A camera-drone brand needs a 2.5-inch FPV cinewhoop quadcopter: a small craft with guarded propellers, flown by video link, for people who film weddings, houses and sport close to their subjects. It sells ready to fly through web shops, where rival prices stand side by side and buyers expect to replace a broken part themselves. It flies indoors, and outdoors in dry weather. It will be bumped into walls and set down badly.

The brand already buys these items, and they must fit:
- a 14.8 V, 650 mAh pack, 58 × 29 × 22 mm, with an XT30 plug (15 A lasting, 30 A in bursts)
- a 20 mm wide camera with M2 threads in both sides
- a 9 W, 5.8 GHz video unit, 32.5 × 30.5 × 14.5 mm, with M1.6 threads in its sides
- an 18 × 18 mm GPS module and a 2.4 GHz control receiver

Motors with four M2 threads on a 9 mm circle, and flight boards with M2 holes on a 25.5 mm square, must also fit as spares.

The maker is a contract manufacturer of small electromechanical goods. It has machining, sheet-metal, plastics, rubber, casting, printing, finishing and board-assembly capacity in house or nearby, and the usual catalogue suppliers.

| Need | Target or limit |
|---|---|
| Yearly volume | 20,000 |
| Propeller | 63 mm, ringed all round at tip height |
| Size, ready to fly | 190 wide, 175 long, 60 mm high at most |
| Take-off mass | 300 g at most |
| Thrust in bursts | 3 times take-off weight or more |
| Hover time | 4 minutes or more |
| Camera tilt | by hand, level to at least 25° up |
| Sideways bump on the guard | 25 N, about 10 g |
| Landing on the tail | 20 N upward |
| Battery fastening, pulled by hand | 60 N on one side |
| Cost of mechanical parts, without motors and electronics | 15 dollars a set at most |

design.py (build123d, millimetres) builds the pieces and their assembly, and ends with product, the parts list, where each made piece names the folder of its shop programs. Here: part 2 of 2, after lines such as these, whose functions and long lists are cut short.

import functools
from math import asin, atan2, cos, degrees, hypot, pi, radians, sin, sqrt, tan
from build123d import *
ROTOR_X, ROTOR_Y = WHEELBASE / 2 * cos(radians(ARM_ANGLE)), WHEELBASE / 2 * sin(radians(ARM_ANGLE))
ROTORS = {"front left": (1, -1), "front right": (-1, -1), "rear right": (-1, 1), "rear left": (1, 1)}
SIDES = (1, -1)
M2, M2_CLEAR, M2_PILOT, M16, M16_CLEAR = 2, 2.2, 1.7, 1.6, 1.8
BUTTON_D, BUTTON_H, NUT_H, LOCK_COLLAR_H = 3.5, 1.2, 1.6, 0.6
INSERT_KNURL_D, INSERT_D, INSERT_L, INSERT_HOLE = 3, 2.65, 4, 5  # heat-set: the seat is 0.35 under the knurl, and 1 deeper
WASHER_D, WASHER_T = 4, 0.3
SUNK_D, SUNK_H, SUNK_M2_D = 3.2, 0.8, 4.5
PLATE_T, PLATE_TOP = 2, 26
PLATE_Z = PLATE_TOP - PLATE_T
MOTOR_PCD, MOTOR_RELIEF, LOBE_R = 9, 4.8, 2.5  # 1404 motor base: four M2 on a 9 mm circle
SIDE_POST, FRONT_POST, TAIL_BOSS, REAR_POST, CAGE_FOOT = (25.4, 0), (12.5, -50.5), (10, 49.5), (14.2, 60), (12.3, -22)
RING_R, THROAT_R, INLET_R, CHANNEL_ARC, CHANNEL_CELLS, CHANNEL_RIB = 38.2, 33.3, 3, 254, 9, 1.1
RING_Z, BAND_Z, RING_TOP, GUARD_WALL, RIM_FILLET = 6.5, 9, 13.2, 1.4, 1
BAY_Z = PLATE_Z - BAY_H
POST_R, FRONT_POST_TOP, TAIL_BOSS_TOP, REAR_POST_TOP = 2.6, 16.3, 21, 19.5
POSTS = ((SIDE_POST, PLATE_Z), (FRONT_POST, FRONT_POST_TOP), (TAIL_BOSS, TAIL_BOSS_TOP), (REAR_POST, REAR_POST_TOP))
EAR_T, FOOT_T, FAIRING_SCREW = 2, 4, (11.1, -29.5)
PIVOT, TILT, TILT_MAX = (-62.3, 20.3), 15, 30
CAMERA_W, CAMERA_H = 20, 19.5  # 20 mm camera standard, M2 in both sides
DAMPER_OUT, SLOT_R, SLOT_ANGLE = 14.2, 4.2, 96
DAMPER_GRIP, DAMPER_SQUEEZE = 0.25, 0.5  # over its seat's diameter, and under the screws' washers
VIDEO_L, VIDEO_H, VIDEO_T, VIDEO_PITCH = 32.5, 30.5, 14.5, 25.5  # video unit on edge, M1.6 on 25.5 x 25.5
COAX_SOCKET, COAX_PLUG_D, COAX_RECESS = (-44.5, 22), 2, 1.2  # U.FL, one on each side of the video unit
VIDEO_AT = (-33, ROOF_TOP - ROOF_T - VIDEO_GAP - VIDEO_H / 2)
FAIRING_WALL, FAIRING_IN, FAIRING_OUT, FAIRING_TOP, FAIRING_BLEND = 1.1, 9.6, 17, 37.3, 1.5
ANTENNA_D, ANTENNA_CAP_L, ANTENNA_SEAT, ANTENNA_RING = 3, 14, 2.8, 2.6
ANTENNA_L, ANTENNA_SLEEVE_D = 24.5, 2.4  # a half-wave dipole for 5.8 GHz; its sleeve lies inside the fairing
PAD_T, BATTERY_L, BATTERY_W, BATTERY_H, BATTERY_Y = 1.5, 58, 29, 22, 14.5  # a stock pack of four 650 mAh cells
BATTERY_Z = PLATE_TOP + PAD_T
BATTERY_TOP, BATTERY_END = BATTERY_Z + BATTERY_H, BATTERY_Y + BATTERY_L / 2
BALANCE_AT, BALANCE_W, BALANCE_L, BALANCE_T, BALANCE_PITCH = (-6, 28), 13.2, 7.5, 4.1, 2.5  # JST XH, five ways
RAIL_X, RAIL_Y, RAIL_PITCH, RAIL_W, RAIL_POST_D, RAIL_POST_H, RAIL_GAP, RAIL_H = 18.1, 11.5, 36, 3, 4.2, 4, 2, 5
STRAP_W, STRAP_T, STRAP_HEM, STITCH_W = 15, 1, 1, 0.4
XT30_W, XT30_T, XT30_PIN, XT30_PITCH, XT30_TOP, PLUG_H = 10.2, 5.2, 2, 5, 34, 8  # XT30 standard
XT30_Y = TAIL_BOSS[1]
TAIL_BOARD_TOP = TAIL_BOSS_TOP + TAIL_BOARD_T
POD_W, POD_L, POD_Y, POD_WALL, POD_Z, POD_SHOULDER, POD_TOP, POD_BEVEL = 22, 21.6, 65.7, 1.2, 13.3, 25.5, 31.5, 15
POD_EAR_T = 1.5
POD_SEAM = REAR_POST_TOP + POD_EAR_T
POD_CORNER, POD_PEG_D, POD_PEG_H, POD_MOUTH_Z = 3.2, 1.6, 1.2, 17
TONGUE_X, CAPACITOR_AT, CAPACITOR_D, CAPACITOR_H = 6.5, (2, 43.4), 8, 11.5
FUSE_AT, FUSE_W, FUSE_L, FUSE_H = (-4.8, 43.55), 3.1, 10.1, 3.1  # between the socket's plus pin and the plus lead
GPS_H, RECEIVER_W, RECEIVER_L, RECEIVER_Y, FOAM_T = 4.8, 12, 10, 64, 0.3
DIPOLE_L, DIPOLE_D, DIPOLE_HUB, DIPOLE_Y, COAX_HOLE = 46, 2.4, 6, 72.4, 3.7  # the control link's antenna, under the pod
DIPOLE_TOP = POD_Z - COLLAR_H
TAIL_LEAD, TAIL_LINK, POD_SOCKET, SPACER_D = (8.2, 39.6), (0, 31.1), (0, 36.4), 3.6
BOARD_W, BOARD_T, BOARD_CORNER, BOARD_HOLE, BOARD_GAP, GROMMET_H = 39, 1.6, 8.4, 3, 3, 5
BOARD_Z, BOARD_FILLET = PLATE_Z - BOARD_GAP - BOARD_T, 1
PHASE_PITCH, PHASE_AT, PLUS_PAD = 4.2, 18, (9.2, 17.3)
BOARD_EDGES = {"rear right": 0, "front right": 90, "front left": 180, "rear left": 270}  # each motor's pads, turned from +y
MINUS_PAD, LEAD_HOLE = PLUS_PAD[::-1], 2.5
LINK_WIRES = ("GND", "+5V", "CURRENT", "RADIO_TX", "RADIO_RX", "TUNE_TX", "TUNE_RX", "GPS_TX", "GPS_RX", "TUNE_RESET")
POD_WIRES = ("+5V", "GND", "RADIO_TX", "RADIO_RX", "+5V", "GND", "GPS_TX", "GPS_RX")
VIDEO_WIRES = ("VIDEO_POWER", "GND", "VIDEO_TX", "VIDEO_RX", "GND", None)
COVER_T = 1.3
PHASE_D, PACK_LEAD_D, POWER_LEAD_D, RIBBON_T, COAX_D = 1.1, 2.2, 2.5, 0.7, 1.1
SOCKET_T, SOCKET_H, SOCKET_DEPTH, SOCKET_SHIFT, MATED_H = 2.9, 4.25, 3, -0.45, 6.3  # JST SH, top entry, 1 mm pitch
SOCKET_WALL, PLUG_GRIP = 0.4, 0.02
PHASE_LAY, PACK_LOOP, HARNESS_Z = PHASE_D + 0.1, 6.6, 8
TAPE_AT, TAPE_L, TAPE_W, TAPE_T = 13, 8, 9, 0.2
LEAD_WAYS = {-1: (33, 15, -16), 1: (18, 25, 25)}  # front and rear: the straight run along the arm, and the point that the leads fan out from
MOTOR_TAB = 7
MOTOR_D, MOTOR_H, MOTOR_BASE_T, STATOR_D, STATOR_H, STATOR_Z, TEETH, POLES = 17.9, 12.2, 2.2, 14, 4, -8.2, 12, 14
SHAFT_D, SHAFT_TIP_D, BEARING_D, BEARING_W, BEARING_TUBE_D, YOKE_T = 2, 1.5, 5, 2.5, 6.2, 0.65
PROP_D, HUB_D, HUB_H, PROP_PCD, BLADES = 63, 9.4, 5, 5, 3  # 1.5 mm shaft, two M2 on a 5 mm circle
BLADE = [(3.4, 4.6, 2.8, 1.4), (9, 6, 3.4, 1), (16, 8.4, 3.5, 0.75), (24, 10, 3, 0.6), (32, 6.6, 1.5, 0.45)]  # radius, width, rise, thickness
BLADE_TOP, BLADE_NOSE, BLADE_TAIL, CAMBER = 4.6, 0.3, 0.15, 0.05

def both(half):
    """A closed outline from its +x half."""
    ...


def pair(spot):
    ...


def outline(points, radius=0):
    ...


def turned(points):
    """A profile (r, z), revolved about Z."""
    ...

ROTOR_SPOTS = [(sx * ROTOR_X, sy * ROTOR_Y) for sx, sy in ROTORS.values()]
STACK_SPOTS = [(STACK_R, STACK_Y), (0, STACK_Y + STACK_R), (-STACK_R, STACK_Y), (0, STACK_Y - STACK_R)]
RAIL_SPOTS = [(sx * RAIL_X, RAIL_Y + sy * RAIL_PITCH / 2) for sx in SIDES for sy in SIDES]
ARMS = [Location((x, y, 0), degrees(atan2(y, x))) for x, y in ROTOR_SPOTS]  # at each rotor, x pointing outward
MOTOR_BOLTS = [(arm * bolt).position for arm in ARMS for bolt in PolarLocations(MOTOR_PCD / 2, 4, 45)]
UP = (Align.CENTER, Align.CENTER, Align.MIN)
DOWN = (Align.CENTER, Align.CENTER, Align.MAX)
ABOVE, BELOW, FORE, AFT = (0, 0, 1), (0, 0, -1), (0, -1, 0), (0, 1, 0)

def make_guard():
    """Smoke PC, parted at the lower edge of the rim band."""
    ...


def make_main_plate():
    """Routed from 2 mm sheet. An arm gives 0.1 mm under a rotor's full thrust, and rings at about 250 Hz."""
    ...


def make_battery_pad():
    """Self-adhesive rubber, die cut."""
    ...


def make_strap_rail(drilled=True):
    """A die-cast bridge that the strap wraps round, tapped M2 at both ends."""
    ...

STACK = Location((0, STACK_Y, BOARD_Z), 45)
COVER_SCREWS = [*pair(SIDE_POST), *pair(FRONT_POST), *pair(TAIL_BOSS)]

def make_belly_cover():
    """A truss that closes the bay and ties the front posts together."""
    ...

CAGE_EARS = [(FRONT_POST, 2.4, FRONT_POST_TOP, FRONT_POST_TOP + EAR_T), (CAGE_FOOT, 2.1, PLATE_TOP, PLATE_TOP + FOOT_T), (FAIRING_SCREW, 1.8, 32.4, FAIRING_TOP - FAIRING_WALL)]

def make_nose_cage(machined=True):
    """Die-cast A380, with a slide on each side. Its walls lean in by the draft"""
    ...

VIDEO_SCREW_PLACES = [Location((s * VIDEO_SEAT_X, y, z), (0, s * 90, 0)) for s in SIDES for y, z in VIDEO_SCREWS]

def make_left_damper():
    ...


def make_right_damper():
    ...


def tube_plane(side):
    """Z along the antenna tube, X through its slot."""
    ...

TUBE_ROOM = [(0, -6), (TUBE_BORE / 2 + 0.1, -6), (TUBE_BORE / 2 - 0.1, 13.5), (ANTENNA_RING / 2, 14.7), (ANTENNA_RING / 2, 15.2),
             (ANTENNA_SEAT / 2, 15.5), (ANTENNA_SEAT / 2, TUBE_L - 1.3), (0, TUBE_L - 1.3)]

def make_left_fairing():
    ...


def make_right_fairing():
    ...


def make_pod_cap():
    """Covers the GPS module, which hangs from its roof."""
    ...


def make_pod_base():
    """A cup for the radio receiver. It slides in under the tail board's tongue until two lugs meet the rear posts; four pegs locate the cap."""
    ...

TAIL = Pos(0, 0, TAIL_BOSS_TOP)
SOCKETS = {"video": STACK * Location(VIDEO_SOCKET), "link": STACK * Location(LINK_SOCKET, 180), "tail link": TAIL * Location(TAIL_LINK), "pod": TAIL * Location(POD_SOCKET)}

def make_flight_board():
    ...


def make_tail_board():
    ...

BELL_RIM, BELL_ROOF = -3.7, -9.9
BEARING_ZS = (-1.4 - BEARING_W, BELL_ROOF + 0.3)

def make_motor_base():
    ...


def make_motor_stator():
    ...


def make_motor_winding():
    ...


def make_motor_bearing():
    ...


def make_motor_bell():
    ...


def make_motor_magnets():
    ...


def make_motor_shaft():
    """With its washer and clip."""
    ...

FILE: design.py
# ---------------------------------------------------------------- bought: propellers

def blade_section(station, hand):
    """A thin cambered section with a round nose. The leading edges lie at one height, which keeps the tips well above the ring's lower edge."""
    r, width, rise, thickness = station
    at = lambda t, dz: Vector(r, hand * (t - 0.5) * width, BLADE_TOP - BLADE_NOSE - rise * (1 - t) + dz)
    crown, nose = CAMBER * width + BLADE_NOSE / 2, at(1, BLADE_NOSE / 2) + Vector(0, hand * BLADE_NOSE / 2)
    return Wire([Edge.make_three_point_arc(at(0, 0), at(0.5, crown - thickness / 2), at(1, 0)), Edge.make_three_point_arc(at(1, 0), nose, at(1, BLADE_NOSE)),
                 Edge.make_three_point_arc(at(1, BLADE_NOSE), at(0.5, crown + thickness / 2), at(0, BLADE_TAIL)), Edge.make_line(at(0, BLADE_TAIL), at(0, 0))])


@functools.cache
def propeller(hand):
    """Three blades of 1.8 inch pitch. Hand 1 turns anticlockwise seen from above."""
    with BuildPart(mode=Mode.PRIVATE) as blade:
        add(Solid.make_loft([blade_section(station, hand) for station in BLADE]))
        Cylinder(PROP_D / 2, 3 * HUB_H, rotation=(0, 0, 180), mode=Mode.INTERSECT)
    with BuildPart() as prop:
        Cone(HUB_D / 2, HUB_D / 2 - 0.1, HUB_H, align=UP, rotation=(0, 0, 60))
        with PolarLocations(0, BLADES):
            add(blade.part)
        Cylinder(SHAFT_TIP_D / 2 + 0.02, HUB_H, align=UP, mode=Mode.SUBTRACT)
        with PolarLocations(PROP_PCD / 2, 2, 90):
            Cylinder(M2_CLEAR / 2, HUB_H, align=UP, mode=Mode.SUBTRACT)
    return prop.part


def make_ccw_propeller():
    return propeller(1)


def make_cw_propeller():
    return propeller(-1)


# ---------------------------------------------------------------- bought: camera, video unit, radio and power

CAMERA_HOLES = [(0, 0), (SLOT_R * cos(radians(SLOT_ANGLE + TILT)), SLOT_R * sin(radians(SLOT_ANGLE + TILT)))]
CAMERA_THREAD, CAMERA_BACK, LENS_Y = 3, 7, -13
CAMERA = Location((0, *PIVOT), (-TILT, 0, 0))


def make_camera():
    """About its pivot, looking along -y."""
    with BuildPart() as camera:
        with BuildSketch(Plane.XZ.offset(-4)):
            RectangleRounded(CAMERA_W, CAMERA_H, 3.2)
        extrude(amount=11)
        chamfer(camera.edges().group_by(Axis.Y)[0], 0.8)
        with BuildSketch(Plane.XZ.offset(-CAMERA_BACK)):
            RectangleRounded(13, 13, 2)
        extrude(amount=3)
        with BuildSketch(Plane.XZ):
            Circle(7.4)
        extrude(amount=11)
        with BuildSketch(Plane.XZ.offset(9.5)):
            RectangleRounded(17.6, 16.4, 5.5)
        extrude(amount=4.7)
        chamfer(camera.edges().group_by(Axis.Y)[0], 0.5)
        with BuildSketch(Plane.XZ.offset(-LENS_Y - 1)):
            Circle(6.4)
        extrude(amount=3, mode=Mode.SUBTRACT)
        with BuildSketch(Plane.XZ.offset(-LENS_Y + 0.8)):  # the bezel's ring
            Circle(7.4)
            Circle(6.9, mode=Mode.SUBTRACT)
        extrude(amount=1, mode=Mode.SUBTRACT)
        for s in SIDES:
            with BuildSketch(Plane.YZ.offset(s * CAMERA_W / 2)):
                with Locations(CAMERA_HOLES):
                    Circle(M2 / 2)
            extrude(amount=-s * CAMERA_THREAD, mode=Mode.SUBTRACT)
    return camera.part


def make_camera_lens():
    with BuildPart() as lens:
        with BuildSketch():
            with BuildLine():
                Polyline((0, LENS_Y - 1.1), (0, LENS_Y + 1), (6.4, LENS_Y + 1), (6.4, LENS_Y + 0.2), (5.2, LENS_Y + 0.2))
                RadiusArc((5.2, LENS_Y + 0.2), (0, LENS_Y - 1.1), 11.1)
            make_face()
        revolve(axis=Axis.Y)
    return lens.part


VIDEO_HOLES = [(sy * VIDEO_PITCH / 2, sz * VIDEO_PITCH / 2) for sy in SIDES for sz in SIDES]


def make_video_unit():
    """Its USB socket and card slot look up through the roof window, and an antenna socket out of each side window."""
    with BuildPart() as unit:
        with BuildSketch(Plane.YZ):
            RectangleRounded(VIDEO_L, VIDEO_H, 2.5)
        extrude(amount=VIDEO_T / 2, both=True)
        for s in SIDES:
            with BuildSketch(Plane.YZ.offset(s * VIDEO_T / 2)):
                with GridLocations(0, 3, 1, 7):
                    SlotOverall(19, 1.4)
            extrude(amount=-s * 0.5, mode=Mode.SUBTRACT)
            with BuildSketch(Plane.YZ.offset(s * VIDEO_T / 2)):
                with Locations(VIDEO_HOLES):
                    Circle(M16 / 2)
            extrude(amount=-s * 3, mode=Mode.SUBTRACT)
            with BuildSketch(Plane.YZ.offset(s * VIDEO_T / 2)):
                with Locations((COAX_SOCKET[0] - VIDEO_AT[0], COAX_SOCKET[1] - VIDEO_AT[1])):
                    Circle(COAX_PLUG_D / 2 + 0.7)
                    Circle(COAX_PLUG_D / 2, mode=Mode.SUBTRACT)
            extrude(amount=-s * COAX_RECESS, mode=Mode.SUBTRACT)
        with BuildSketch(Plane.XY.offset(VIDEO_H / 2)):
            with Locations((2.6, 1)):
                SlotOverall(9, 3.2, rotation=90)
            with Locations((-2.8, 1)):
                Rectangle(1.2, 12)
        extrude(amount=-5, mode=Mode.SUBTRACT)
    return unit.part


def make_antenna():
    """A cap over the radiator and its feed, and below it the sheathed sleeve, from which the lead leaves."""
    with BuildPart() as antenna:
        Cylinder(ANTENNA_D / 2, ANTENNA_CAP_L, align=DOWN)
        chamfer(antenna.edges().filter_by(GeomType.CIRCLE), 0.3)
        Cylinder(ANTENNA_SLEEVE_D / 2, ANTENNA_L, align=DOWN)
    return antenna.part


def make_antenna_plug():
    """U.FL, on its socket's top."""
    with BuildPart() as plug:
        with Locations((0, 0, -0.9)):
            Cylinder(COAX_PLUG_D / 2 + 0.4, 2.3, align=UP)
        with Locations((1.5, 0, 0.1)):
            Box(3, 1.5, 1.3, align=UP)
        Cylinder(COAX_PLUG_D / 2, 1, align=DOWN, mode=Mode.SUBTRACT)
    return plug.part


def make_gps_module():
    """Hangs from z = 0 by the foam tape on its patch antenna"""
    with BuildPart() as gps:
        with BuildSketch():
            RectangleRounded(13, 13, 2)
        extrude(amount=-FOAM_T)
        with BuildSketch(Plane.XY.offset(-FOAM_T)):
            RectangleRounded(15, 15, 2)
        extrude(amount=-4)
        with BuildSketch(Plane.XY.offset(-FOAM_T - 4)):
            RectangleRounded(18, 18, 2.5)
        extrude(amount=4 - GPS_H)
    return gps.part


RECEIVER_TOP, RECEIVER_SOCKET = FOAM_T + 1, RECEIVER_L / 2 - 1.7


def make_receiver():
    """On its foam tape, with a U.FL socket and plug for the antenna"""
    with BuildPart() as receiver:
        Box(RECEIVER_W - 1, RECEIVER_L - 1, FOAM_T, align=UP)
        with Locations((0, 0, FOAM_T)):
            Box(RECEIVER_W, RECEIVER_L, RECEIVER_TOP - FOAM_T, align=UP)
        with Locations((0, -1, RECEIVER_TOP)):
            Box(8, 5, 1, align=UP)
        with Locations((0, RECEIVER_SOCKET, RECEIVER_TOP)):
            Cylinder(COAX_PLUG_D / 2 + 0.4, 1.9, align=UP)
    return receiver.part


def make_radio_antenna():
    """A sheathed T dipole along x, its top on z = 0"""
    with BuildPart() as dipole:
        with Locations((0, 0, -DIPOLE_D / 2)):
            Cylinder(DIPOLE_D / 2, DIPOLE_L, rotation=(0, 90, 0))
        fillet(dipole.edges().filter_by(GeomType.CIRCLE), 0.6)
        Box(DIPOLE_HUB, DIPOLE_D + 1.2, DIPOLE_D + 0.4, align=DOWN)
    return dipole.part


def socket_plan(ways, inset=0):
    """A JST SH socket's outline; with inset, its mouth, which two ribs key."""
    with BuildSketch(mode=Mode.PRIVATE) as plan:
        with Locations((0, SOCKET_SHIFT)):
            Rectangle(ways + 2 - 2 * inset, SOCKET_T - 2 * inset)
            if inset:
                with Locations(pair((ways / 2 + 0.5, SOCKET_T / 2))):
                    Rectangle(0.8, 1.8, mode=Mode.SUBTRACT)
    return plan.sketch


def make_socket(wires):
    """Hangs from a board's underside at z = 0"""
    with BuildPart() as socket:
        extrude(socket_plan(len(wires)), amount=-SOCKET_H)
        extrude(Plane.XY.offset(-SOCKET_H) * socket_plan(len(wires), SOCKET_WALL), amount=SOCKET_DEPTH, mode=Mode.SUBTRACT)
    return socket.part


def make_plug(wires):
    """As it sits in its socket"""
    with BuildPart() as plug:
        extrude(Plane.XY.offset(-SOCKET_H) * socket_plan(len(wires), SOCKET_WALL - PLUG_GRIP), amount=SOCKET_DEPTH)
        with Locations((0, SOCKET_SHIFT, -SOCKET_H)):
            Box(len(wires) + 2, SOCKET_T - 0.1, MATED_H - SOCKET_H, align=DOWN)
    return plug.part


def make_battery():
    with BuildPart() as battery:
        Box(BATTERY_W, BATTERY_L, BATTERY_H, align=UP)
        fillet(battery.edges(), 1.5)
    return battery.part


def make_balance_plug():
    """Lies on the pack; its lead is too short to reach a rotor."""
    with BuildPart() as plug:
        Box(BALANCE_W, BALANCE_L, BALANCE_T - 0.7, align=UP)
        with Locations(pair((2 * BALANCE_PITCH, -1))):
            Box(0.9, BALANCE_L - 3, BALANCE_T, align=UP)
        with BuildSketch(Plane.XZ.offset(BALANCE_L / 2)):
            with Locations((0, 1.7)):
                with GridLocations(BALANCE_PITCH, 0, 5, 1):
                    Rectangle(1.1, 1.1)
        extrude(amount=-3, mode=Mode.SUBTRACT)
    return plug.part


def xt30_plan(inset=0):
    """Square at the plus end and rounded at the minus end, which keys it."""
    with BuildSketch(mode=Mode.PRIVATE) as plan:
        Rectangle(XT30_W - 2 * inset, XT30_T - 2 * inset)
        fillet(plan.vertices().group_by(Axis.X)[-1], 2.3 - inset)
        fillet(plan.vertices().group_by(Axis.X)[0], 0.7 - inset / 2)
    return plan.sketch


XT30_H, XT30_DEPTH, XT30_PINS = XT30_TOP - TAIL_BOARD_TOP, 5.5, pair((XT30_PITCH / 2, 0))


def make_xt30_socket():
    with BuildPart() as socket:
        extrude(xt30_plan(), amount=XT30_H)
        for s in SIDES:
            with BuildSketch(Plane.XZ):
                add(outline([(s * 5.2, 5.4), (s * 4, 3.8), (s * 4, -1), (s * 5.2, -1)]))
            extrude(amount=3, both=True, mode=Mode.SUBTRACT)
        extrude(Plane.XY.offset(XT30_H) * xt30_plan(0.5), amount=-XT30_DEPTH, mode=Mode.SUBTRACT)
        with Locations([(x, y, XT30_H - XT30_DEPTH) for x, y in XT30_PINS]):
            Cylinder(XT30_PIN / 2, XT30_DEPTH - 1, align=UP)
    return socket.part


def make_battery_plug():
    with BuildPart() as plug:
        extrude(xt30_plan(), amount=PLUG_H)
        extrude(xt30_plan(0.55), amount=0.2 - XT30_DEPTH)
        with Locations(XT30_PINS):
            Cylinder(XT30_PIN / 2, XT30_DEPTH, align=DOWN, mode=Mode.SUBTRACT)
        with Locations([(0, s * XT30_T / 2, z) for s in SIDES for z in (2, 3.2, 4.4)]):
            Box(6, 0.5, 0.6, mode=Mode.SUBTRACT)
    return plug.part


def make_capacitor():
    with BuildPart() as capacitor:
        Cylinder(CAPACITOR_D / 2, CAPACITOR_H, align=DOWN)
        fillet(capacitor.edges().filter_by(GeomType.CIRCLE), 0.5)
    return capacitor.part


def make_fuse():
    """Hangs from the tail board's underside at z = 0"""
    with BuildPart() as fuse:
        Box(FUSE_W, FUSE_L, FUSE_H, align=DOWN)
    return fuse.part


def strap_section(thickness):
    side, top = BATTERY_W / 2 + STRAP_T / 2, BATTERY_TOP + STRAP_T / 2
    low, out = PLATE_TOP + RAIL_GAP - STRAP_T / 2, RAIL_X + RAIL_W / 2 + STRAP_T / 2 + 0.05
    lap = STRAP_T + 0.05
    loop = lambda s, end: [(s * side, low), (s * out, low), (s * out, PLATE_TOP + RAIL_H + 1), (s * (side + lap), 37), (s * (side + lap), end)]
    with BuildSketch(mode=Mode.PRIVATE) as section:
        with BuildLine():
            FilletPolyline(*loop(-1, top - 1)[::-1], (-side, top), (side, top), *loop(1, top + lap), (0, top + lap), radius=0.7)
            offset(amount=thickness / 2, side=Side.BOTH)
        make_face()
    return section.sketch


def make_strap():
    """Lies over the pack; each end is threaded under a rail and folded back, so that its hook tab meets the loops of the same, outer face. A stitched seam runs along both edges."""
    full, seam = strap_section(STRAP_T), strap_section(STRAP_T - 0.3)
    with BuildPart() as strap:
        extrude(Plane.XZ * seam, amount=STRAP_W / 2 - STRAP_HEM, both=True)
        extrude(Plane.XZ * full, amount=STRAP_W / 2 - STRAP_HEM - STITCH_W, both=True)
        for s in SIDES:
            extrude(Plane.XZ.offset(s * (STRAP_W - STRAP_HEM) / 2) * full, amount=STRAP_HEM / 2, both=True)
    return strap.part


def make_lead_tape():
    """Holds a motor's three leads to the underside of its arm, clear of the bell"""
    crown, flange = -PHASE_LAY - 0.1 - TAPE_T / 2, -TAPE_T / 2
    half = [(TAPE_W / 2, flange), (1.5 * PHASE_LAY + 0.8, flange), (1.5 * PHASE_LAY + 0.1, crown)]
    with BuildPart() as tape:
        with BuildSketch(Plane.YZ):
            with BuildLine():
                FilletPolyline(*both(half), radius=0.3)
                offset(amount=TAPE_T / 2, side=Side.BOTH)
            make_face()
        extrude(amount=TAPE_L / 2, both=True)
    return tape.part


# ---------------------------------------------------------------- bought: fasteners

def shank(d, length):
    return turned([(0, 0), (d / 2, 0), (d / 2, 0.2 - length), (d / 2 - 0.2, -length), (0, -length)])


def cross_recess(z):
    return [Pos(0, 0, z) * Solid.make_box(*size, 1, Plane((-size[0] / 2, -size[1] / 2, -0.5))) for size in ((1.9, 0.45), (0.45, 1.9))]


def make_button_screw(length):
    with BuildPart() as screw:
        with BuildSketch(Plane.XZ):
            with BuildLine():
                Polyline((1, BUTTON_H), (0, BUTTON_H), (0, 0), (BUTTON_D / 2, 0), (BUTTON_D / 2, 0.25))
                RadiusArc((BUTTON_D / 2, 0.25), (1, BUTTON_H), -1.3)
            make_face()
        revolve(axis=Axis.Z)
        add(shank(M2, length))
        with BuildSketch(Plane.XY.offset(BUTTON_H)):
            RegularPolygon(0.65, 6, major_radius=False)
        extrude(amount=-0.9, mode=Mode.SUBTRACT)
    return screw.part


def make_sunk_screw(length):
    with BuildPart() as screw:
        Cone(M2 / 2, SUNK_M2_D / 2, (SUNK_M2_D - M2) / 2, align=DOWN)
        add(shank(M2, length))
        with BuildSketch():
            RegularPolygon(0.65, 6, major_radius=False)
        extrude(amount=-0.9, mode=Mode.SUBTRACT)
    return screw.part


def make_cross_screw(head, d, length):
    """head: its profile from the shank's edge to the axis."""
    with BuildPart() as screw:
        add(turned([*head, (0, -length), (d / 2 - 0.2, -length), (d / 2, 0.2 - length)]))
        for blade in cross_recess(head[-1][1]):
            add(blade, mode=Mode.SUBTRACT)
    return screw.part


def make_sleeve(outer, bore, length):
    with BuildPart() as sleeve:
        Cylinder(outer / 2, length, align=DOWN)
        Cylinder(bore / 2, length, align=DOWN, mode=Mode.SUBTRACT)
    return sleeve.part


def make_insert():
    root = INSERT_D / 2 + 0.02
    with BuildPart() as insert:
        add(turned([(M2 / 2, 0), (INSERT_KNURL_D / 2, 0), (root, -0.3), (root, -INSERT_L), (M2 / 2, -INSERT_L)]))
    return insert.part


def make_grommet():
    r, waist, high, low = 2.25, BOARD_HOLE / 2, NUT_H - BOARD_GAP, NUT_H - BOARD_GAP - BOARD_T
    with BuildPart() as grommet:
        add(turned([(M2 / 2, 0), (r, 0), (r, high), (waist, high), (waist, low), (r, low), (r, 0.5 - GROMMET_H), (r - 0.5, -GROMMET_H), (M2 / 2, -GROMMET_H)]))
    return grommet.part


def make_nut(locking=False):
    with BuildPart() as nut:
        with BuildSketch():
            RegularPolygon(2, 6, major_radius=False)
            Circle(M2 / 2, mode=Mode.SUBTRACT)
        extrude(amount=NUT_H)
        if locking:
            add(turned([(M2 / 2, NUT_H), (1.9, NUT_H), (1.6, NUT_H + LOCK_COLLAR_H), (M2 / 2, NUT_H + LOCK_COLLAR_H)]))
    return nut.part


# ---------------------------------------------------------------- cables

def cable(d, finish, *way):
    """way: (point, direction), with a body's name before them where it isn't the frame."""
    return {"d": d, "finish": finish, "through": [[body[0] if body else "frame", list(Vector(at)), list(Vector(along).normalized())] for *body, at, along in way]}


def bend(start, heading, end, steps=3):
    """Points and directions along the arc that leaves start by heading."""
    arc = Edge.make_tangent_arc(start, heading, end)
    return [(arc @ (k / steps), arc % (k / steps)) for k in range(steps + 1)]


def plug_end(name, x=0):
    """Where the cores leave a plug that hangs under a board."""
    return (SOCKETS[name] * Pos(x, SOCKET_SHIFT, -MATED_H)).position


def hanging(plug, toward):
    """A quarter turn from a plug, down to the level at which the harnesses run."""
    drop, way = plug.Z - HARNESS_Z, Vector(toward.X - plug.X, toward.Y - plug.Y).normalized()
    return bend(plug, BELOW, plug + way * drop - Vector(0, 0, drop))


def motor_leads():
    """Three to a motor: along the underside of its arm, through the wall's notch, and down into the board's edge."""
    leads, z = [], PLATE_Z - PHASE_D / 2 - 0.2
    for arm, (name, (sx, sy)) in zip(ARMS, ROTORS.items()):
        inward, (straight, fan_x, fan_y) = -arm.position.normalized(), LEAD_WAYS[sy]
        for k in (-1, 0, 1):
            start, turn = ((arm * Pos(-x, -k * PHASE_LAY, z)).position for x in (MOTOR_TAB, straight))
            pad = (STACK * Rot(0, 0, BOARD_EDGES[name]) * Pos(k * PHASE_PITCH, PHASE_AT, BOARD_T)).position
            level = Vector(pad.X - sx * fan_x, pad.Y - fan_y).normalized()
            over = Vector(pad.X, pad.Y, z) - level * 4
            leads.append(cable(PHASE_D, "black rubber", (start, inward), (turn, inward), (over, level), (pad, level - Vector(0, 0, 1.6))))
    return leads


def power_leads():
    """The pack's two leads and its balance lead, and the two 16 AWG leads between the boards."""
    leads = []
    for s, pad, colour in ((-1, PLUS_PAD, "#a51c1c rubber"), (1, MINUS_PAD, "black rubber")):
        x, tail = s * XT30_PITCH / 2, (s * TAIL_LEAD[0], TAIL_LEAD[1])
        arc = [((x, XT30_Y - PACK_LOOP * (1 + sin(a)), BATTERY_TOP - 3 + PACK_LOOP * cos(a)), (0, cos(a), sin(a))) for a in map(radians, (63, 30, 0, -30, -60, -90))]
        leads.append(cable(PACK_LEAD_D, colour, *arc, ((x, XT30_Y, XT30_TOP + PLUG_H), BELOW)))
        leads.append(cable(POWER_LEAD_D, colour, ((*tail, TAIL_BOSS_TOP), BELOW), *bend((*tail, BOARD_Z), BELOW, (STACK * Pos(*pad)).position, 8)))
    x, y = BALANCE_AT
    return [*leads, cable(RIBBON_T, "#c9c9c9 rubber", ((x, BATTERY_END - 2, BATTERY_TOP), (0, -1, 1.7)), ((x, BATTERY_END - 5.5, BATTERY_TOP + 1.9), FORE), ((x, y + BALANCE_L / 2, BATTERY_TOP + 1.7), FORE))]


def pod_leads():
    """Four cores each for receiver and GPS: from the pod's plug, in a slack loop under the capacitor, and up into the pod's mouth."""
    leads, high, rise, r, turn, beside = [], POD_MOUTH_Z + 0.8, XT30_Y + 1.5, 3, 2.2, TONGUE_X + 1.4
    for k, net in enumerate(POD_WIRES):
        x = k - (len(POD_WIRES) - 1) / 2
        plug, y = plug_end("pod", x), POD_Y - x
        way = [*hanging(plug, plug + Vector(AFT)), *bend((x, rise - r, HARNESS_Z), AFT, (x, rise, HARNESS_Z + r)),
               *bend((x, rise, high - r), ABOVE, (x, rise + r, high)), ((x, POD_Y - POD_L / 2 + POD_WALL, high), AFT)]
        if x < 0:
            way.append(((x, RECEIVER_Y - RECEIVER_L / 2 + 0.8, POD_Z + POD_WALL + RECEIVER_TOP), (0, 1, -1)))
        else:  # up beside the tongue, and through the edge of the GPS module's board
            way += [*bend((x, y - turn, high), AFT, (x + turn, y, high))[:-1], *bend((beside - turn, y, high), (1, 0, 0), (beside, y, high + turn)),
                    ((beside, y, POD_TOP - POD_WALL - FOAM_T - GPS_H + 0.8), ABOVE)]
        leads.append(cable(RIBBON_T, {"+5V": "#a51c1c rubber", "GND": "black rubber"}.get(net, "#c9c9c9 rubber"), *way))
    return leads

def signal_leads():
    link, tail, video, front, back = *map(plug_end, ("link", "tail link", "video")), VIDEO_AT[0] - VIDEO_L / 2, VIDEO_AT[0] + VIDEO_L / 2
    camera, inlet = Plane(CAMERA), Vector(2, back, HARNESS_Z + 2)
    leads = [
        cable(RIBBON_T, "#c9c9c9 rubber", *hanging(link, tail), *[(at, -along) for at, along in reversed(hanging(tail, link))]),
        cable(RIBBON_T, "#c9c9c9 rubber", *hanging(video, inlet), (inlet, FORE)),
        cable(COAX_D, "black rubber", ((0, DIPOLE_Y, DIPOLE_TOP), ABOVE), *bend((0, DIPOLE_Y, POD_Z), ABOVE, (0, RECEIVER_Y + RECEIVER_SOCKET + 1.4, POD_Z + 3.7))),
        # a slack loop behind the camera, so that it tilts and floats on its dampers
        cable(0.6, "black rubber", ("camera", camera.from_local_coords((3.5, 5.5, 6.5)), camera.z_dir), ((0, front - 3, 32), (-1, 0.2, 0)),
              ((-3.5, front - 2.5, 28), BELOW), *bend((-3.5, front - 2.5, 15), BELOW, (-3.5, front, 12.5), 2))]
    for s in SIDES:  # from each tube, in a slack loop, to the socket in the open side window
        tube, (y, z) = tube_plane(s), COAX_SOCKET
        root = tube.from_local_coords((0, 0, TUBE_ROOM[-1][1] - ANTENNA_L))
        plug = (s * (VIDEO_T / 2 + 0.75), y, z - 3)
        leads.append(cable(COAX_D, "black rubber", (root, -tube.z_dir), *bend((s * 9.6, y + 7.6, z - 4), BELOW, (plug[0], y, z - 4), 6), (plug, ABOVE)))
    return leads


if __name__ == "__main__":
    screw = {length: make_button_screw(length) for length in (4, 6, 7, 8)}
    stack_screw, washer = make_sunk_screw(12), make_sleeve(WASHER_D, M2, WASHER_T)
    sunk_screw = make_cross_screw([(M16 / 2, -SUNK_H), (SUNK_D / 2, 0), (0, 0)], M16, 4)
    wafer_screw = make_cross_screw([(M16 / 2, 0), (1.45, 0), (1.45, 0.45), (1.1, 0.7), (0, 0.7)], M16, 4)
    tapping_screw = make_cross_screw([(M2 / 2, 0), (1.9, 0), (1.9, 0.95), (1.3, 1.65), (0, 1.65)], M2, 6)
    insert, spacer = make_insert(), make_sleeve(SPACER_D, M2_CLEAR, PLATE_Z - TAIL_BOARD_TOP)
    link_socket, link_plug, antenna_plug = make_socket(LINK_WIRES), make_plug(LINK_WIRES), make_antenna_plug()
    rail, grommet, nut, lock_nut, antenna, tape = make_strap_rail(), make_grommet(), make_nut(), make_nut(locking=True), make_antenna(), make_lead_tape()
    motor_base, stator, winding, bearing = make_motor_base(), make_motor_stator(), make_motor_winding(), make_motor_bearing()
    bell, magnets, shaft = make_motor_bell(), make_motor_magnets(), make_motor_shaft()
    MOTORS = [Pos(0, 0, PLATE_Z) * arm for arm in ARMS]
    HUBS = [motor * Pos(0, 0, -MOTOR_H - HUB_H) for motor in MOTORS]
    CAMERA_HEADS = [CAMERA * Location((s * (DAMPER_OUT - DAMPER_SQUEEZE + WASHER_T), y, z), (0, s * 90, 0)) for s in SIDES for y, z in CAMERA_HOLES]
    FLIP = Rot(180, 0, 0)

    assembly = Compound(children=[
        Location() * make_guard(),  # Guard-1
        Pos(0, 0, PLATE_Z) * make_main_plate(),  # Main plate-1
        Location() * make_nose_cage(),  # Nose cage-1
        Location() * make_left_fairing(),  # Left fairing-1
        Location() * make_right_fairing(),  # Right fairing-1
        Location() * make_left_damper(),  # Left damper-1
        Location() * make_right_damper(),  # Right damper-1
        Location() * make_pod_base(),  # Pod base-1
        Location() * make_pod_cap(),  # Pod cap-1
        Pos(0, 0, BAY_Z) * make_belly_cover(),  # Belly cover-1
        Pos(0, 0, PLATE_TOP) * make_battery_pad(),  # Battery pad-1
        *[Pos(s * RAIL_X, RAIL_Y, PLATE_TOP) * rail for s in SIDES],  # Strap rail
        *[hub * make_ccw_propeller() for hub in HUBS[1::2]],  # CCW propeller
        *[hub * make_cw_propeller() for hub in HUBS[::2]],  # CW propeller
        STACK * make_flight_board(),  # Flight board-1
        TAIL * make_tail_board(),  # Tail board-1
        *[motor * motor_base for motor in MOTORS],  # Motor base
        *[motor * stator for motor in MOTORS],  # Motor stator
        *[motor * winding for motor in MOTORS],  # Motor winding
        *[motor * Pos(0, 0, z) * bearing for motor in MOTORS for z in BEARING_ZS],  # Motor bearing
        *[motor * bell for motor in MOTORS],  # Motor bell
        *[motor * magnets for motor in MOTORS],  # Motor magnets
        *[motor * shaft for motor in MOTORS],  # Motor shaft
        CAMERA * make_camera(),  # Camera-1
        CAMERA * make_camera_lens(),  # Camera lens-1
        Pos(0, *VIDEO_AT) * make_video_unit(),  # Video unit-1
        *[tube_plane(s).location * Pos(0, 0, TUBE_ROOM[-1][1]) * antenna for s in SIDES],  # Antenna
        *[Plane((s * VIDEO_T / 2, *COAX_SOCKET), BELOW, (s, 0, 0)).location * antenna_plug for s in SIDES],  # Antenna plug
        Pos(0, POD_Y, POD_TOP - POD_WALL) * make_gps_module(),  # GPS module-1
        Pos(0, RECEIVER_Y, POD_Z + POD_WALL) * make_receiver(),  # Receiver-1
        Pos(0, DIPOLE_Y, DIPOLE_TOP) * make_radio_antenna(),  # Radio antenna-1
        *[SOCKETS[name] * link_socket for name in ("link", "tail link")],  # Link socket
        *[SOCKETS[name] * link_plug for name in ("link", "tail link")],  # Link plug
        SOCKETS["pod"] * make_socket(POD_WIRES),  # Pod socket-1
        SOCKETS["pod"] * make_plug(POD_WIRES),  # Pod plug-1
        SOCKETS["video"] * make_socket(VIDEO_WIRES),  # Video socket-1
        SOCKETS["video"] * make_plug(VIDEO_WIRES),  # Video plug-1
        Pos(0, XT30_Y, TAIL_BOARD_TOP) * make_xt30_socket(),  # XT30 socket-1
        Pos(*CAPACITOR_AT, TAIL_BOSS_TOP) * make_capacitor(),  # Capacitor-1
        Pos(*FUSE_AT, TAIL_BOSS_TOP) * make_fuse(),  # Fuse-1
        Pos(0, BATTERY_Y, BATTERY_Z) * make_battery(),  # Battery-1
        Pos(0, XT30_Y, XT30_TOP) * make_battery_plug(),  # Battery plug-1
        Pos(*BALANCE_AT, BATTERY_TOP) * make_balance_plug(),  # Balance plug-1
        Pos(0, RAIL_Y, 0) * make_strap(),  # Strap-1
        *[motor * Pos(-TAPE_AT, 0, 0) * tape for motor in MOTORS],  # Lead tape
        *[Pos(x, y, z) * insert for spot, z in POSTS for x, y in pair(spot)],  # Insert
        *[Pos(x, y, PLATE_Z - NUT_H) * grommet for x, y in STACK_SPOTS],  # Grommet
        *[Pos(x, y, PLATE_Z) * FLIP * nut for x, y in STACK_SPOTS],  # Nut
        *[Pos(x, y, PLATE_Z - NUT_H - GROMMET_H) * FLIP * lock_nut for x, y in STACK_SPOTS],  # Lock nut
        *[Pos(x, y, PLATE_Z) * spacer for x, y in pair(TAIL_BOSS)],  # Spacer
        *[Pos(p.X, p.Y, PLATE_TOP) * screw[4] for p in MOTOR_BOLTS],  # Motor screw
        *[Pos(x, y, z) * screw[6] for spot, z in ((SIDE_POST, PLATE_TOP), (FRONT_POST, FRONT_POST_TOP + EAR_T), (REAR_POST, POD_SEAM + POD_EAR_T)) for x, y in pair(spot)],  # Frame screw
        *[Pos(x, y, PLATE_Z) * FLIP * screw[6] for x, y in RAIL_SPOTS + pair(CAGE_FOOT)],  # Frame screw
        *[Pos(x, y, PLATE_TOP) * screw[8] for x, y in pair(TAIL_BOSS)],  # Tail screw
        *[Pos(x, y, PLATE_TOP) * stack_screw for x, y in STACK_SPOTS],  # Stack screw
        *[hub * Pos(0, s * PROP_PCD / 2, 0) * FLIP * screw[7] for hub in HUBS for s in SIDES],  # Propeller screw
        *[head * screw[6] for head in CAMERA_HEADS],  # Camera screw
        *[head * washer for head in CAMERA_HEADS],  # Camera washer
        *[place * sunk_screw for place in VIDEO_SCREW_PLACES],  # Video screw
        *[Pos(x, y, FAIRING_TOP) * wafer_screw for x, y in pair(FAIRING_SCREW)],  # Fairing screw
        *[Pos(x, y, BAY_Z - COVER_T) * FLIP * tapping_screw for x, y in COVER_SCREWS],  # Cover screw
    ])

    def copies(name, *numbers):
        return [f"{name}-{n}" for n in numbers]

    def made(folder, material, finish, **more):
        return {"folder": folder, "material": material, "finish": finish, **more}

    def unit(name, material, finish, grams, **more):
        return {"bought": name, "material": material, "finish": finish, "grams": grams, **more}

    def thread(d, start, end, male=False, pitch=None):
        return {"male": male, "d": d, "pitch": pitch or {M2: 0.4, M16: 0.35}[d], "from": list(start), "to": list(end)}

    def button(length, extra=""):
        return unit(f"button head socket screw M2x{length}, with a nylon lock patch{extra}", "steel", "#77787c paint", round(0.07 + 0.02 * length, 2), threads=[thread(M2, (0, 0, 0), (0, 0, -length), True)])

    def connector(part, wires):
        return unit(f"JST SH {len(wires)}-way {part}, 1 A", "PA6", "#e9e4d4 plastic", round(0.02 * len(wires), 2))

    def put(names, way, travel=30):
        return {"put": names, "from": list(way), "travel": travel}

    MOTOR, CAMERA_UNIT, PACK = "1404 brushless outrunner motor, 4600 KV, 16.8 V, 12 A", "HD FPV camera, 20 mm", "4S 650 mAh 75C LiPo pack, 14.8 V, with XT30 plug and balance lead"
    SMOKE, BLACK, ORANGE = "#454548 plastic", "#1b1b1d plastic", "#f39a1c plastic"
    NUMBERS = range(1, len(ROTORS) + 1)
    camera_screw = button(6, " and a captive washer")
    PROPELLERS = ["CW propeller-1", "CCW propeller-1", "CW propeller-2", "CCW propeller-2"]
    rotor_of = lambda n: [f"Motor bell-{n}", f"Motor magnets-{n}", f"Motor shaft-{n}"]
    motor_of = lambda n: [f"Motor base-{n}", f"Motor stator-{n}", f"Motor winding-{n}", *copies("Motor bearing", 2 * n - 1, 2 * n), *rotor_of(n)]
    fairing_group = lambda name, side, n: {"group": name, "steps": [put([f"{name.capitalize()}-1"], ABOVE), put([f"Antenna-{n}"], -tube_plane(side).z_dir)]}
    spin = lambda turns: {f"{name} rotor": 360 * turns * sx * sy for name, (sx, sy) in ROTORS.items()}

    product = {
        "name": "2.5-inch FPV cinewhoop quadcopter",
        "yearly": 20000,
        "balances": True,
        "pieces": {
            "Guard": made("guard", "PC", SMOKE),
            "Main plate": made("main_plate", "aluminium 7075-T6", "#333335 anodised"),
            "Nose cage": made("nose_cage", "aluminium A380", "#606064 paint", threads=[
                thread(d, (x, y, z0), (x, y, z1)) for (spot, _, z0, z1), d in zip(CAGE_EARS[1:], (M2, M16)) for x, y in pair(spot)]),
            "Left fairing": made("left_fairing", "TPU", SMOKE),
            "Right fairing": made("right_fairing", "TPU", SMOKE),
            "Left damper": made("left_damper", "silicone", "black rubber"),
            "Right damper": made("right_damper", "silicone", "black rubber"),
            "Pod base": made("pod_base", "PC", SMOKE),
            "Pod cap": made("pod_cap", "PC", "#38383a plastic"),
            "Belly cover": made("belly_cover", "PC", SMOKE),
            "Battery pad": made("battery_pad", "rubber EPDM", "black rubber"),
            "Strap rail": made("strap_rail", "aluminium A380", "#606064 paint", threads=[thread(M2, (0, s * RAIL_PITCH / 2, 0), (0, s * RAIL_PITCH / 2, RAIL_POST_H)) for s in SIDES]),
            "Flight board": made("flight_board", "FR4", BLACK),
            "Tail board": made("tail_board", "FR4", BLACK),
            "Motor base": unit(MOTOR, "aluminium", "#2a2a2d paint", 0.7, threads=[thread(M2, (*tuple(p.position)[:2], 0), (*tuple(p.position)[:2], -MOTOR_BASE_T)) for p in PolarLocations(MOTOR_PCD / 2, 4, 45)]),
            "Motor stator": unit(MOTOR, "steel", "blackened steel", 1.9),
            "Motor winding": unit(MOTOR, "copper", "copper", 2),
            "Motor bearing": unit(MOTOR, "steel", "stainless steel", 0.2),
            "Motor bell": unit(MOTOR, "steel", "#3a3d44 paint", 2.4, threads=[thread(M2, (0, s * PROP_PCD / 2, -MOTOR_H), (0, s * PROP_PCD / 2, BELL_ROOF)) for s in SIDES]),
            "Motor magnets": unit(MOTOR, "steel", "nickel", 1.5),
            "Motor shaft": unit(MOTOR, "steel", "stainless steel", 0.4),
            # this motor's maker measures 340 g of thrust at 42,300 rpm with such a propeller
            "CCW propeller": unit("63 mm three-blade propeller for ducts, anticlockwise, balanced", "PC", "#8d9299 plastic", 1.2),
            "CW propeller": unit("63 mm three-blade propeller for ducts, clockwise, balanced", "PC", "#8d9299 plastic", 1.2),
            "Camera": unit(CAMERA_UNIT, "aluminium", "#2c2c2f paint", 7.5, threads=[
                thread(M2, (s * CAMERA_W / 2, y, z), (s * (CAMERA_W / 2 - CAMERA_THREAD), y, z)) for s in SIDES for y, z in CAMERA_HOLES]),
            "Camera lens": unit(CAMERA_UNIT, "glass", "#10262c plastic", 0.8),
            "Video unit": unit("HD video transmitter, 7.4 to 26.4 V, 9 W", "aluminium", "#8b8d91 paint", 28, threads=[
                thread(M16, (s * VIDEO_T / 2, y, z), (s * (VIDEO_T / 2 - 3), y, z)) for s in SIDES for y, z in VIDEO_HOLES]),
            "Antenna": unit("5.8 GHz sleeve dipole antenna", "plastic", BLACK, 0.6),
            "Antenna plug": unit("U.FL coaxial plug", "brass", "brass", 0.03),
            "GPS module": unit("GPS module 18 x 18, 5 V 40 mA", "ceramic", "#c9b79a plastic", 4.2),
            "Receiver": unit("2.4 GHz radio receiver module, 5 V 100 mA", "FR4", "#1d3f8a plastic", 0.7),
            "Radio antenna": unit("2.4 GHz T dipole antenna, 46 mm, with a U.FL lead", "plastic", BLACK, 0.6),
            "Link socket": connector("top-entry header", LINK_WIRES),
            "Link plug": connector("plug", LINK_WIRES),
            "Pod socket": connector("top-entry header", POD_WIRES),
            "Pod plug": connector("plug", POD_WIRES),
            "Video socket": connector("top-entry header", VIDEO_WIRES),
            "Video plug": connector("plug", VIDEO_WIRES),
            "XT30 socket": unit("XT30 upright board connector, male, 15 A lasting, 30 A in bursts", "PA6", ORANGE, 1.1),
            "Capacitor": unit("low-ESR electrolytic capacitor 470 uF 25 V", "aluminium", "#22262e plastic", 1.2),
            "Fuse": unit("surface-mount fuse 40 A, 10.1 x 3.1 x 3.1, for 24 V DC or more", "ceramic", "#e9e4d4 plastic", 0.3),
            "Battery": unit(PACK, "plastic", "#55585e plastic", 70),
            "Battery plug": unit(PACK, "PA6", ORANGE, 1.2),
            "Balance plug": unit(PACK, "PA6", "#e9e4d4 plastic", 0.4),
            "Strap": unit("sewn fold-back hook-and-loop strap 15 x 150, loops along one face and a 25 mm hook tab at each end of that face", "fabric", "black fabric", 2, flexible=True),
            "Lead tape": unit("self-adhesive cloth tape, 8 wide", "fabric", "black fabric", 0.02, flexible=True),
            "Insert": unit("knurled brass heat-set insert M2 x 4, 3 over the knurl, for a 2.65 hole", "brass", "brass", 0.11, threads=[thread(M2, (0, 0, 0), (0, 0, -INSERT_L))]),
            "Grommet": unit("silicone grommet M2 x 5", "silicone", "#e0b818 rubber", 0.08),
            "Nut": {"bought": "ISO4032 M2"},
            "Lock nut": {"bought": "ISO10511 M2"},
            "Spacer": unit("tinned brass surface-mount spacer 3.6 x 2.2 x 2", "brass", "nickel", 0.1),
            "Motor screw": button(4),
            "Frame screw": button(6),
            "Tail screw": button(8),
            "Stack screw": {"bought": "ISO10642 M2x12", "finish": "blackened steel"},
            "Propeller screw": button(7),
            "Camera screw": camera_screw,
            "Camera washer": unit(camera_screw["bought"], "steel", camera_screw["finish"], 0.02),
            "Video screw": unit("countersunk cross screw M1.6x4, with a nylon lock patch", "steel", "blackened steel", 0.06, threads=[thread(M16, (0, 0, -SUNK_H), (0, 0, -4), True)]),
            "Fairing screw": unit("wafer head cross screw M1.6x4, with a nylon lock patch", "steel", "#77787c paint", 0.08, threads=[thread(M16, (0, 0, 0), (0, 0, -4), True)]),
            "Cover screw": {"bought": "TAPPING 2x6", "finish": "blackened steel"},
        },
        "bodies": {
            "frame": ["Guard-1"],
            **{f"{name} rotor": [*rotor_of(n), PROPELLERS[n - 1], *copies("Propeller screw", 2 * n - 1, 2 * n)] for n, name in zip(NUMBERS, ROTORS)},
            "camera": ["Camera-1", "Camera lens-1", *copies("Camera screw", *NUMBERS), *copies("Camera washer", *NUMBERS)],
        },
        "joins": [
            *[[name, "Guard-1", "press"] for name in copies("Insert", *range(1, 9))],  # melted in with a hot tip, whose collar stops on the post
            *[[name, "Main plate-1", "glue"] for name in copies("Lead tape", *NUMBERS)],
            ["Left damper-1", "Nose cage-1", "press"], ["Right damper-1", "Nose cage-1", "press"],
            ["Antenna-1", "Left fairing-1", "press"], ["Antenna-2", "Right fairing-1", "press"],
            ["Battery pad-1", "Main plate-1", "glue"],  # by its self-adhesive back
            ["GPS module-1", "Pod cap-1", "glue"], ["Receiver-1", "Pod base-1", "glue"],  # by their foam tape
            ["Radio antenna-1", "Pod base-1", "snap"],
            *[[name, "Video unit-1", "press"] for name in copies("Antenna plug", 1, 2)],
            *[[name, "Flight board-1", "solder"] for name in ("Link socket-1", "Video socket-1")],
            *[[name, "Tail board-1", "solder"] for name in ("Link socket-2", "Pod socket-1", *copies("Spacer", 1, 2))],
            *[[f"{name} plug-{n}", f"{name} socket-{n}", "press"] for name, n in (("Link", 1), ("Link", 2), ("Pod", 1), ("Video", 1))],
            ["XT30 socket-1", "Tail board-1", "solder"], ["Capacitor-1", "Tail board-1", "solder"], ["Fuse-1", "Tail board-1", "solder"],
            ["Battery plug-1", "XT30 socket-1", "press"],  # held by the sprung pins, and pulled by hand after each flight
            ["Strap-1", "Strap rail-1", "tie"], ["Strap-1", "Strap rail-2", "tie"], ["Strap-1", "Battery-1", "tie"],  # closed by hooks and loops
        ],
        "joints": [
            *[{"name": f"{name} rotor", "type": "hinge", "on": "frame", "moves": f"{name} rotor", "at": [x, y, PLATE_Z + STATOR_Z], "axis": [0, 0, 1]} for name, (x, y) in zip(ROTORS, ROTOR_SPOTS)],
            {"name": "camera tilt", "type": "hinge", "on": "frame", "moves": "camera", "at": [0, *PIVOT], "axis": [-1, 0, 0], "range": [-TILT, TILT_MAX - TILT], "holds_by": ["Left damper-1", "Camera-1"]},
        ],
        "stops": [{"joint": "camera tilt", "at": at, "between": ["Camera screw-2", "Left damper-1"]} for at in (-TILT, TILT_MAX - TILT)],
        # direct drive; the peak is the motor's 12 A, for a second
        "drives": [{"joint": f"{name} rotor", "by": [f"Motor stator-{n}", f"Motor magnets-{n}"], "rated": 0.016, "peak": 0.025, "speed": 42300 * 6} for n, name in zip(NUMBERS, ROTORS)],
        "tools": [{"on": "Camera-1", "at": list((CAMERA * Pos(0, LENS_Y, 0)).position), "payload_kg": 0}],  # it carries nothing but its own camera
        # Rails: battery, 14.8 V (16.8 full), 6 A in hover; from the 4S pack by its plug, the tail board's 40 A fuse and shunt, and two 16 AWG leads to the flight board.
        #   The controller reads the shunt's amplifier and holds the throttle back to the plug's rating: 30 A in bursts, 15 A lasting. Any one motor
        #   may take its 12 A within that; copper, shunt and leads are sized for all four at once, 48 A. The pilot sees amps and mAh used.
        #   5 V 1 A from the flight board's converter or from USB, each through its own diode, so that USB can't reach the battery rail;
        #   3.3 V 0.5 A from the flight board's regulator; 3.3 V 80 mA from the tail board's, behind a 250 mA fuse, for the tuning module and the amplifier.
        # Pack: charged off the craft, through its balance lead. The controller warns the pilot of a low pack, and starts a slow descent at 520 mAh used
        #   or at 13.2 V held for 3 s, a voltage to be settled by test.
        # Motors: each on its own three-phase bridge on the flight board (30 V, 12 A peak), by three soldered leads; back-EMF stands for an encoder.
        #   A bridge's duty is limited by its motor's speed, and it opens when the back-EMF is lost, as with a jammed propeller.
        # Gyro and barometer: on the flight board's SPI bus. Receiver, GPS and tuning module: a serial port each, by the link harness; the first two go on
        #   by the pod harness. The controller holds the tuning module in reset while the craft is armed. The receiver's dipole lies outside, under the pod.
        # Video unit: battery rail through a 1 A fuse, 0.6 A, and a serial port, by the video harness; it feeds the camera and both antennas by coaxial leads.
        # Stop: the radio's disarm switch or a lost link opens all bridges, and pulling the plug isolates the craft.
        "cables": [*motor_leads(), *power_leads(), *pod_leads(), *signal_leads()],
        "order": [
            # the craft is wired on the bare plate, lying on its back, and the guard comes over it afterwards
            put(["Main plate-1"], ABOVE),
            put(copies("Stack screw", *NUMBERS), ABOVE),
            put(copies("Nut", *NUMBERS), BELOW),
            *[put(motor_of(n), BELOW) for n in NUMBERS],
            put(copies("Motor screw", *range(1, 17)), ABOVE),
            {"group": "flight board", "steps": [put(["Flight board-1"], ABOVE), put(["Link socket-1", "Video socket-1"], BELOW), put(copies("Grommet", *NUMBERS), ABOVE)]},
            {"group": "tail board", "steps": [put(["Tail board-1"], ABOVE), put(["XT30 socket-1", *copies("Spacer", 1, 2)], ABOVE), put(["Link socket-2", "Pod socket-1", "Capacitor-1", "Fuse-1"], BELOW)]},
            # the two battery leads are soldered into both boards on a preheater, with both sides open; then the pair goes on as one
            put(["@flight board", "@tail board"], BELOW),
            put(copies("Lock nut", *NUMBERS), BELOW),
            # the motor leads, hooked into their holes as the board came down, are soldered now from its open side
            put(copies("Lead tape", *NUMBERS), BELOW),
            put(copies("Link plug", 1, 2), BELOW),
            put(copies("Strap rail", 1, 2), ABOVE),
            put(copies("Frame screw", 7, 8, 9, 10), BELOW),
            {"group": "guard", "steps": [put(["Guard-1"], ABOVE), put(copies("Insert", *range(1, 9)), ABOVE)]},
            put(["@guard"], BELOW, 40),
            put([*copies("Frame screw", 1, 2), *copies("Tail screw", 1, 2)], ABOVE),
            {"group": "head", "steps": [
                put(["Nose cage-1"], ABOVE),
                put(["Video unit-1"], BELOW, 40),
                *[put(copies("Video screw", *numbers), (s, 0, 0)) for s, numbers in zip(SIDES, ((1, 2), (3, 4)))],
                {"put": ["Left damper-1"], "path": [[-6, 0, 0], [0, -30, 0]]},
                {"put": ["Right damper-1"], "path": [[6, 0, 0], [0, -30, 0]]},
                put(["Camera-1", "Camera lens-1"], FORE),
                *[put([f"Camera screw-{n}", f"Camera washer-{n}"], (s, 0, 0)) for n, s in enumerate((1, 1, -1, -1), 1)],
                fairing_group("left fairing", 1, 1), put(["@left fairing"], ABOVE),
                fairing_group("right fairing", -1, 2), put(["@right fairing"], ABOVE),
                put(copies("Fairing screw", 1, 2), ABOVE),
                *[put([f"Antenna plug-{n}"], (s, 0, 0)) for n, s in enumerate(SIDES, 1)]]},
            put(["@head"], ABOVE, 40),
            put(copies("Frame screw", 3, 4), ABOVE),
            put(copies("Frame screw", 11, 12), BELOW),
            # the pod is wired and closed on the bench, with its harness hanging from its mouth
            {"group": "pod", "steps": [
                put(["Pod base-1"], ABOVE), put(["Receiver-1"], ABOVE), put(["Radio antenna-1"], BELOW),
                {"group": "pod cap", "steps": [put(["Pod cap-1"], ABOVE), put(["GPS module-1"], BELOW)]},
                put(["@pod cap"], ABOVE)]},
            put(["@pod"], AFT),
            put(copies("Frame screw", 5, 6), ABOVE),
            put(["Pod plug-1", "Video plug-1"], BELOW),  # through the open belly
            put(["Belly cover-1"], BELOW),
            put(copies("Cover screw", *range(1, 7)), BELOW),
            put(PROPELLERS, BELOW),
            put(copies("Propeller screw", *range(1, 9)), BELOW),
            put(["Battery pad-1"], ABOVE),
            put(["Battery-1", "Balance plug-1"], ABOVE),
            {"put": ["Strap-1"], "in_place": "threaded"},
            put(["Battery plug-1"], ABOVE),
        ],
        "show": [
            {"move": {"camera tilt": -TILT}, "seconds": 0.7},
            {"move": {"camera tilt": TILT_MAX - TILT}, "seconds": 1},
            {"move": {**spin(1), "camera tilt": 0}, "seconds": 1.3},
            {"move": spin(9), "seconds": 3, "steady": True},
        ],
        "spec": {
            "grams": 258,
            "size": [169, 158, None], "volts": 14.8, "mates": [["Main plate-1", "holes 25.5"], ["Main plate-1", "PCD 9"]],
            "loads": [
                {"on": "Main plate-1", "newtons": 3.4, "way": list(ABOVE), "at": [ROTOR_X, -ROTOR_Y, PLATE_Z]},  # one rotor at full throttle
                {"on": "Strap rail-1", "newtons": 60, "way": list(ABOVE), "at": [RAIL_X, RAIL_Y, PLATE_TOP + RAIL_GAP]},  # the strap pulled tight by hand
                {"on": "Guard-1", "newtons": 25, "way": [-1, 0, 0], "at": [ROTOR_X + RING_R, -ROTOR_Y, BAND_Z]},  # a bump of 10 g
                {"on": "Pod base-1", "newtons": 20, "way": list(ABOVE), "at": [0, POD_Y, POD_Z]},  # a landing on the tail
            ],
        },
    }
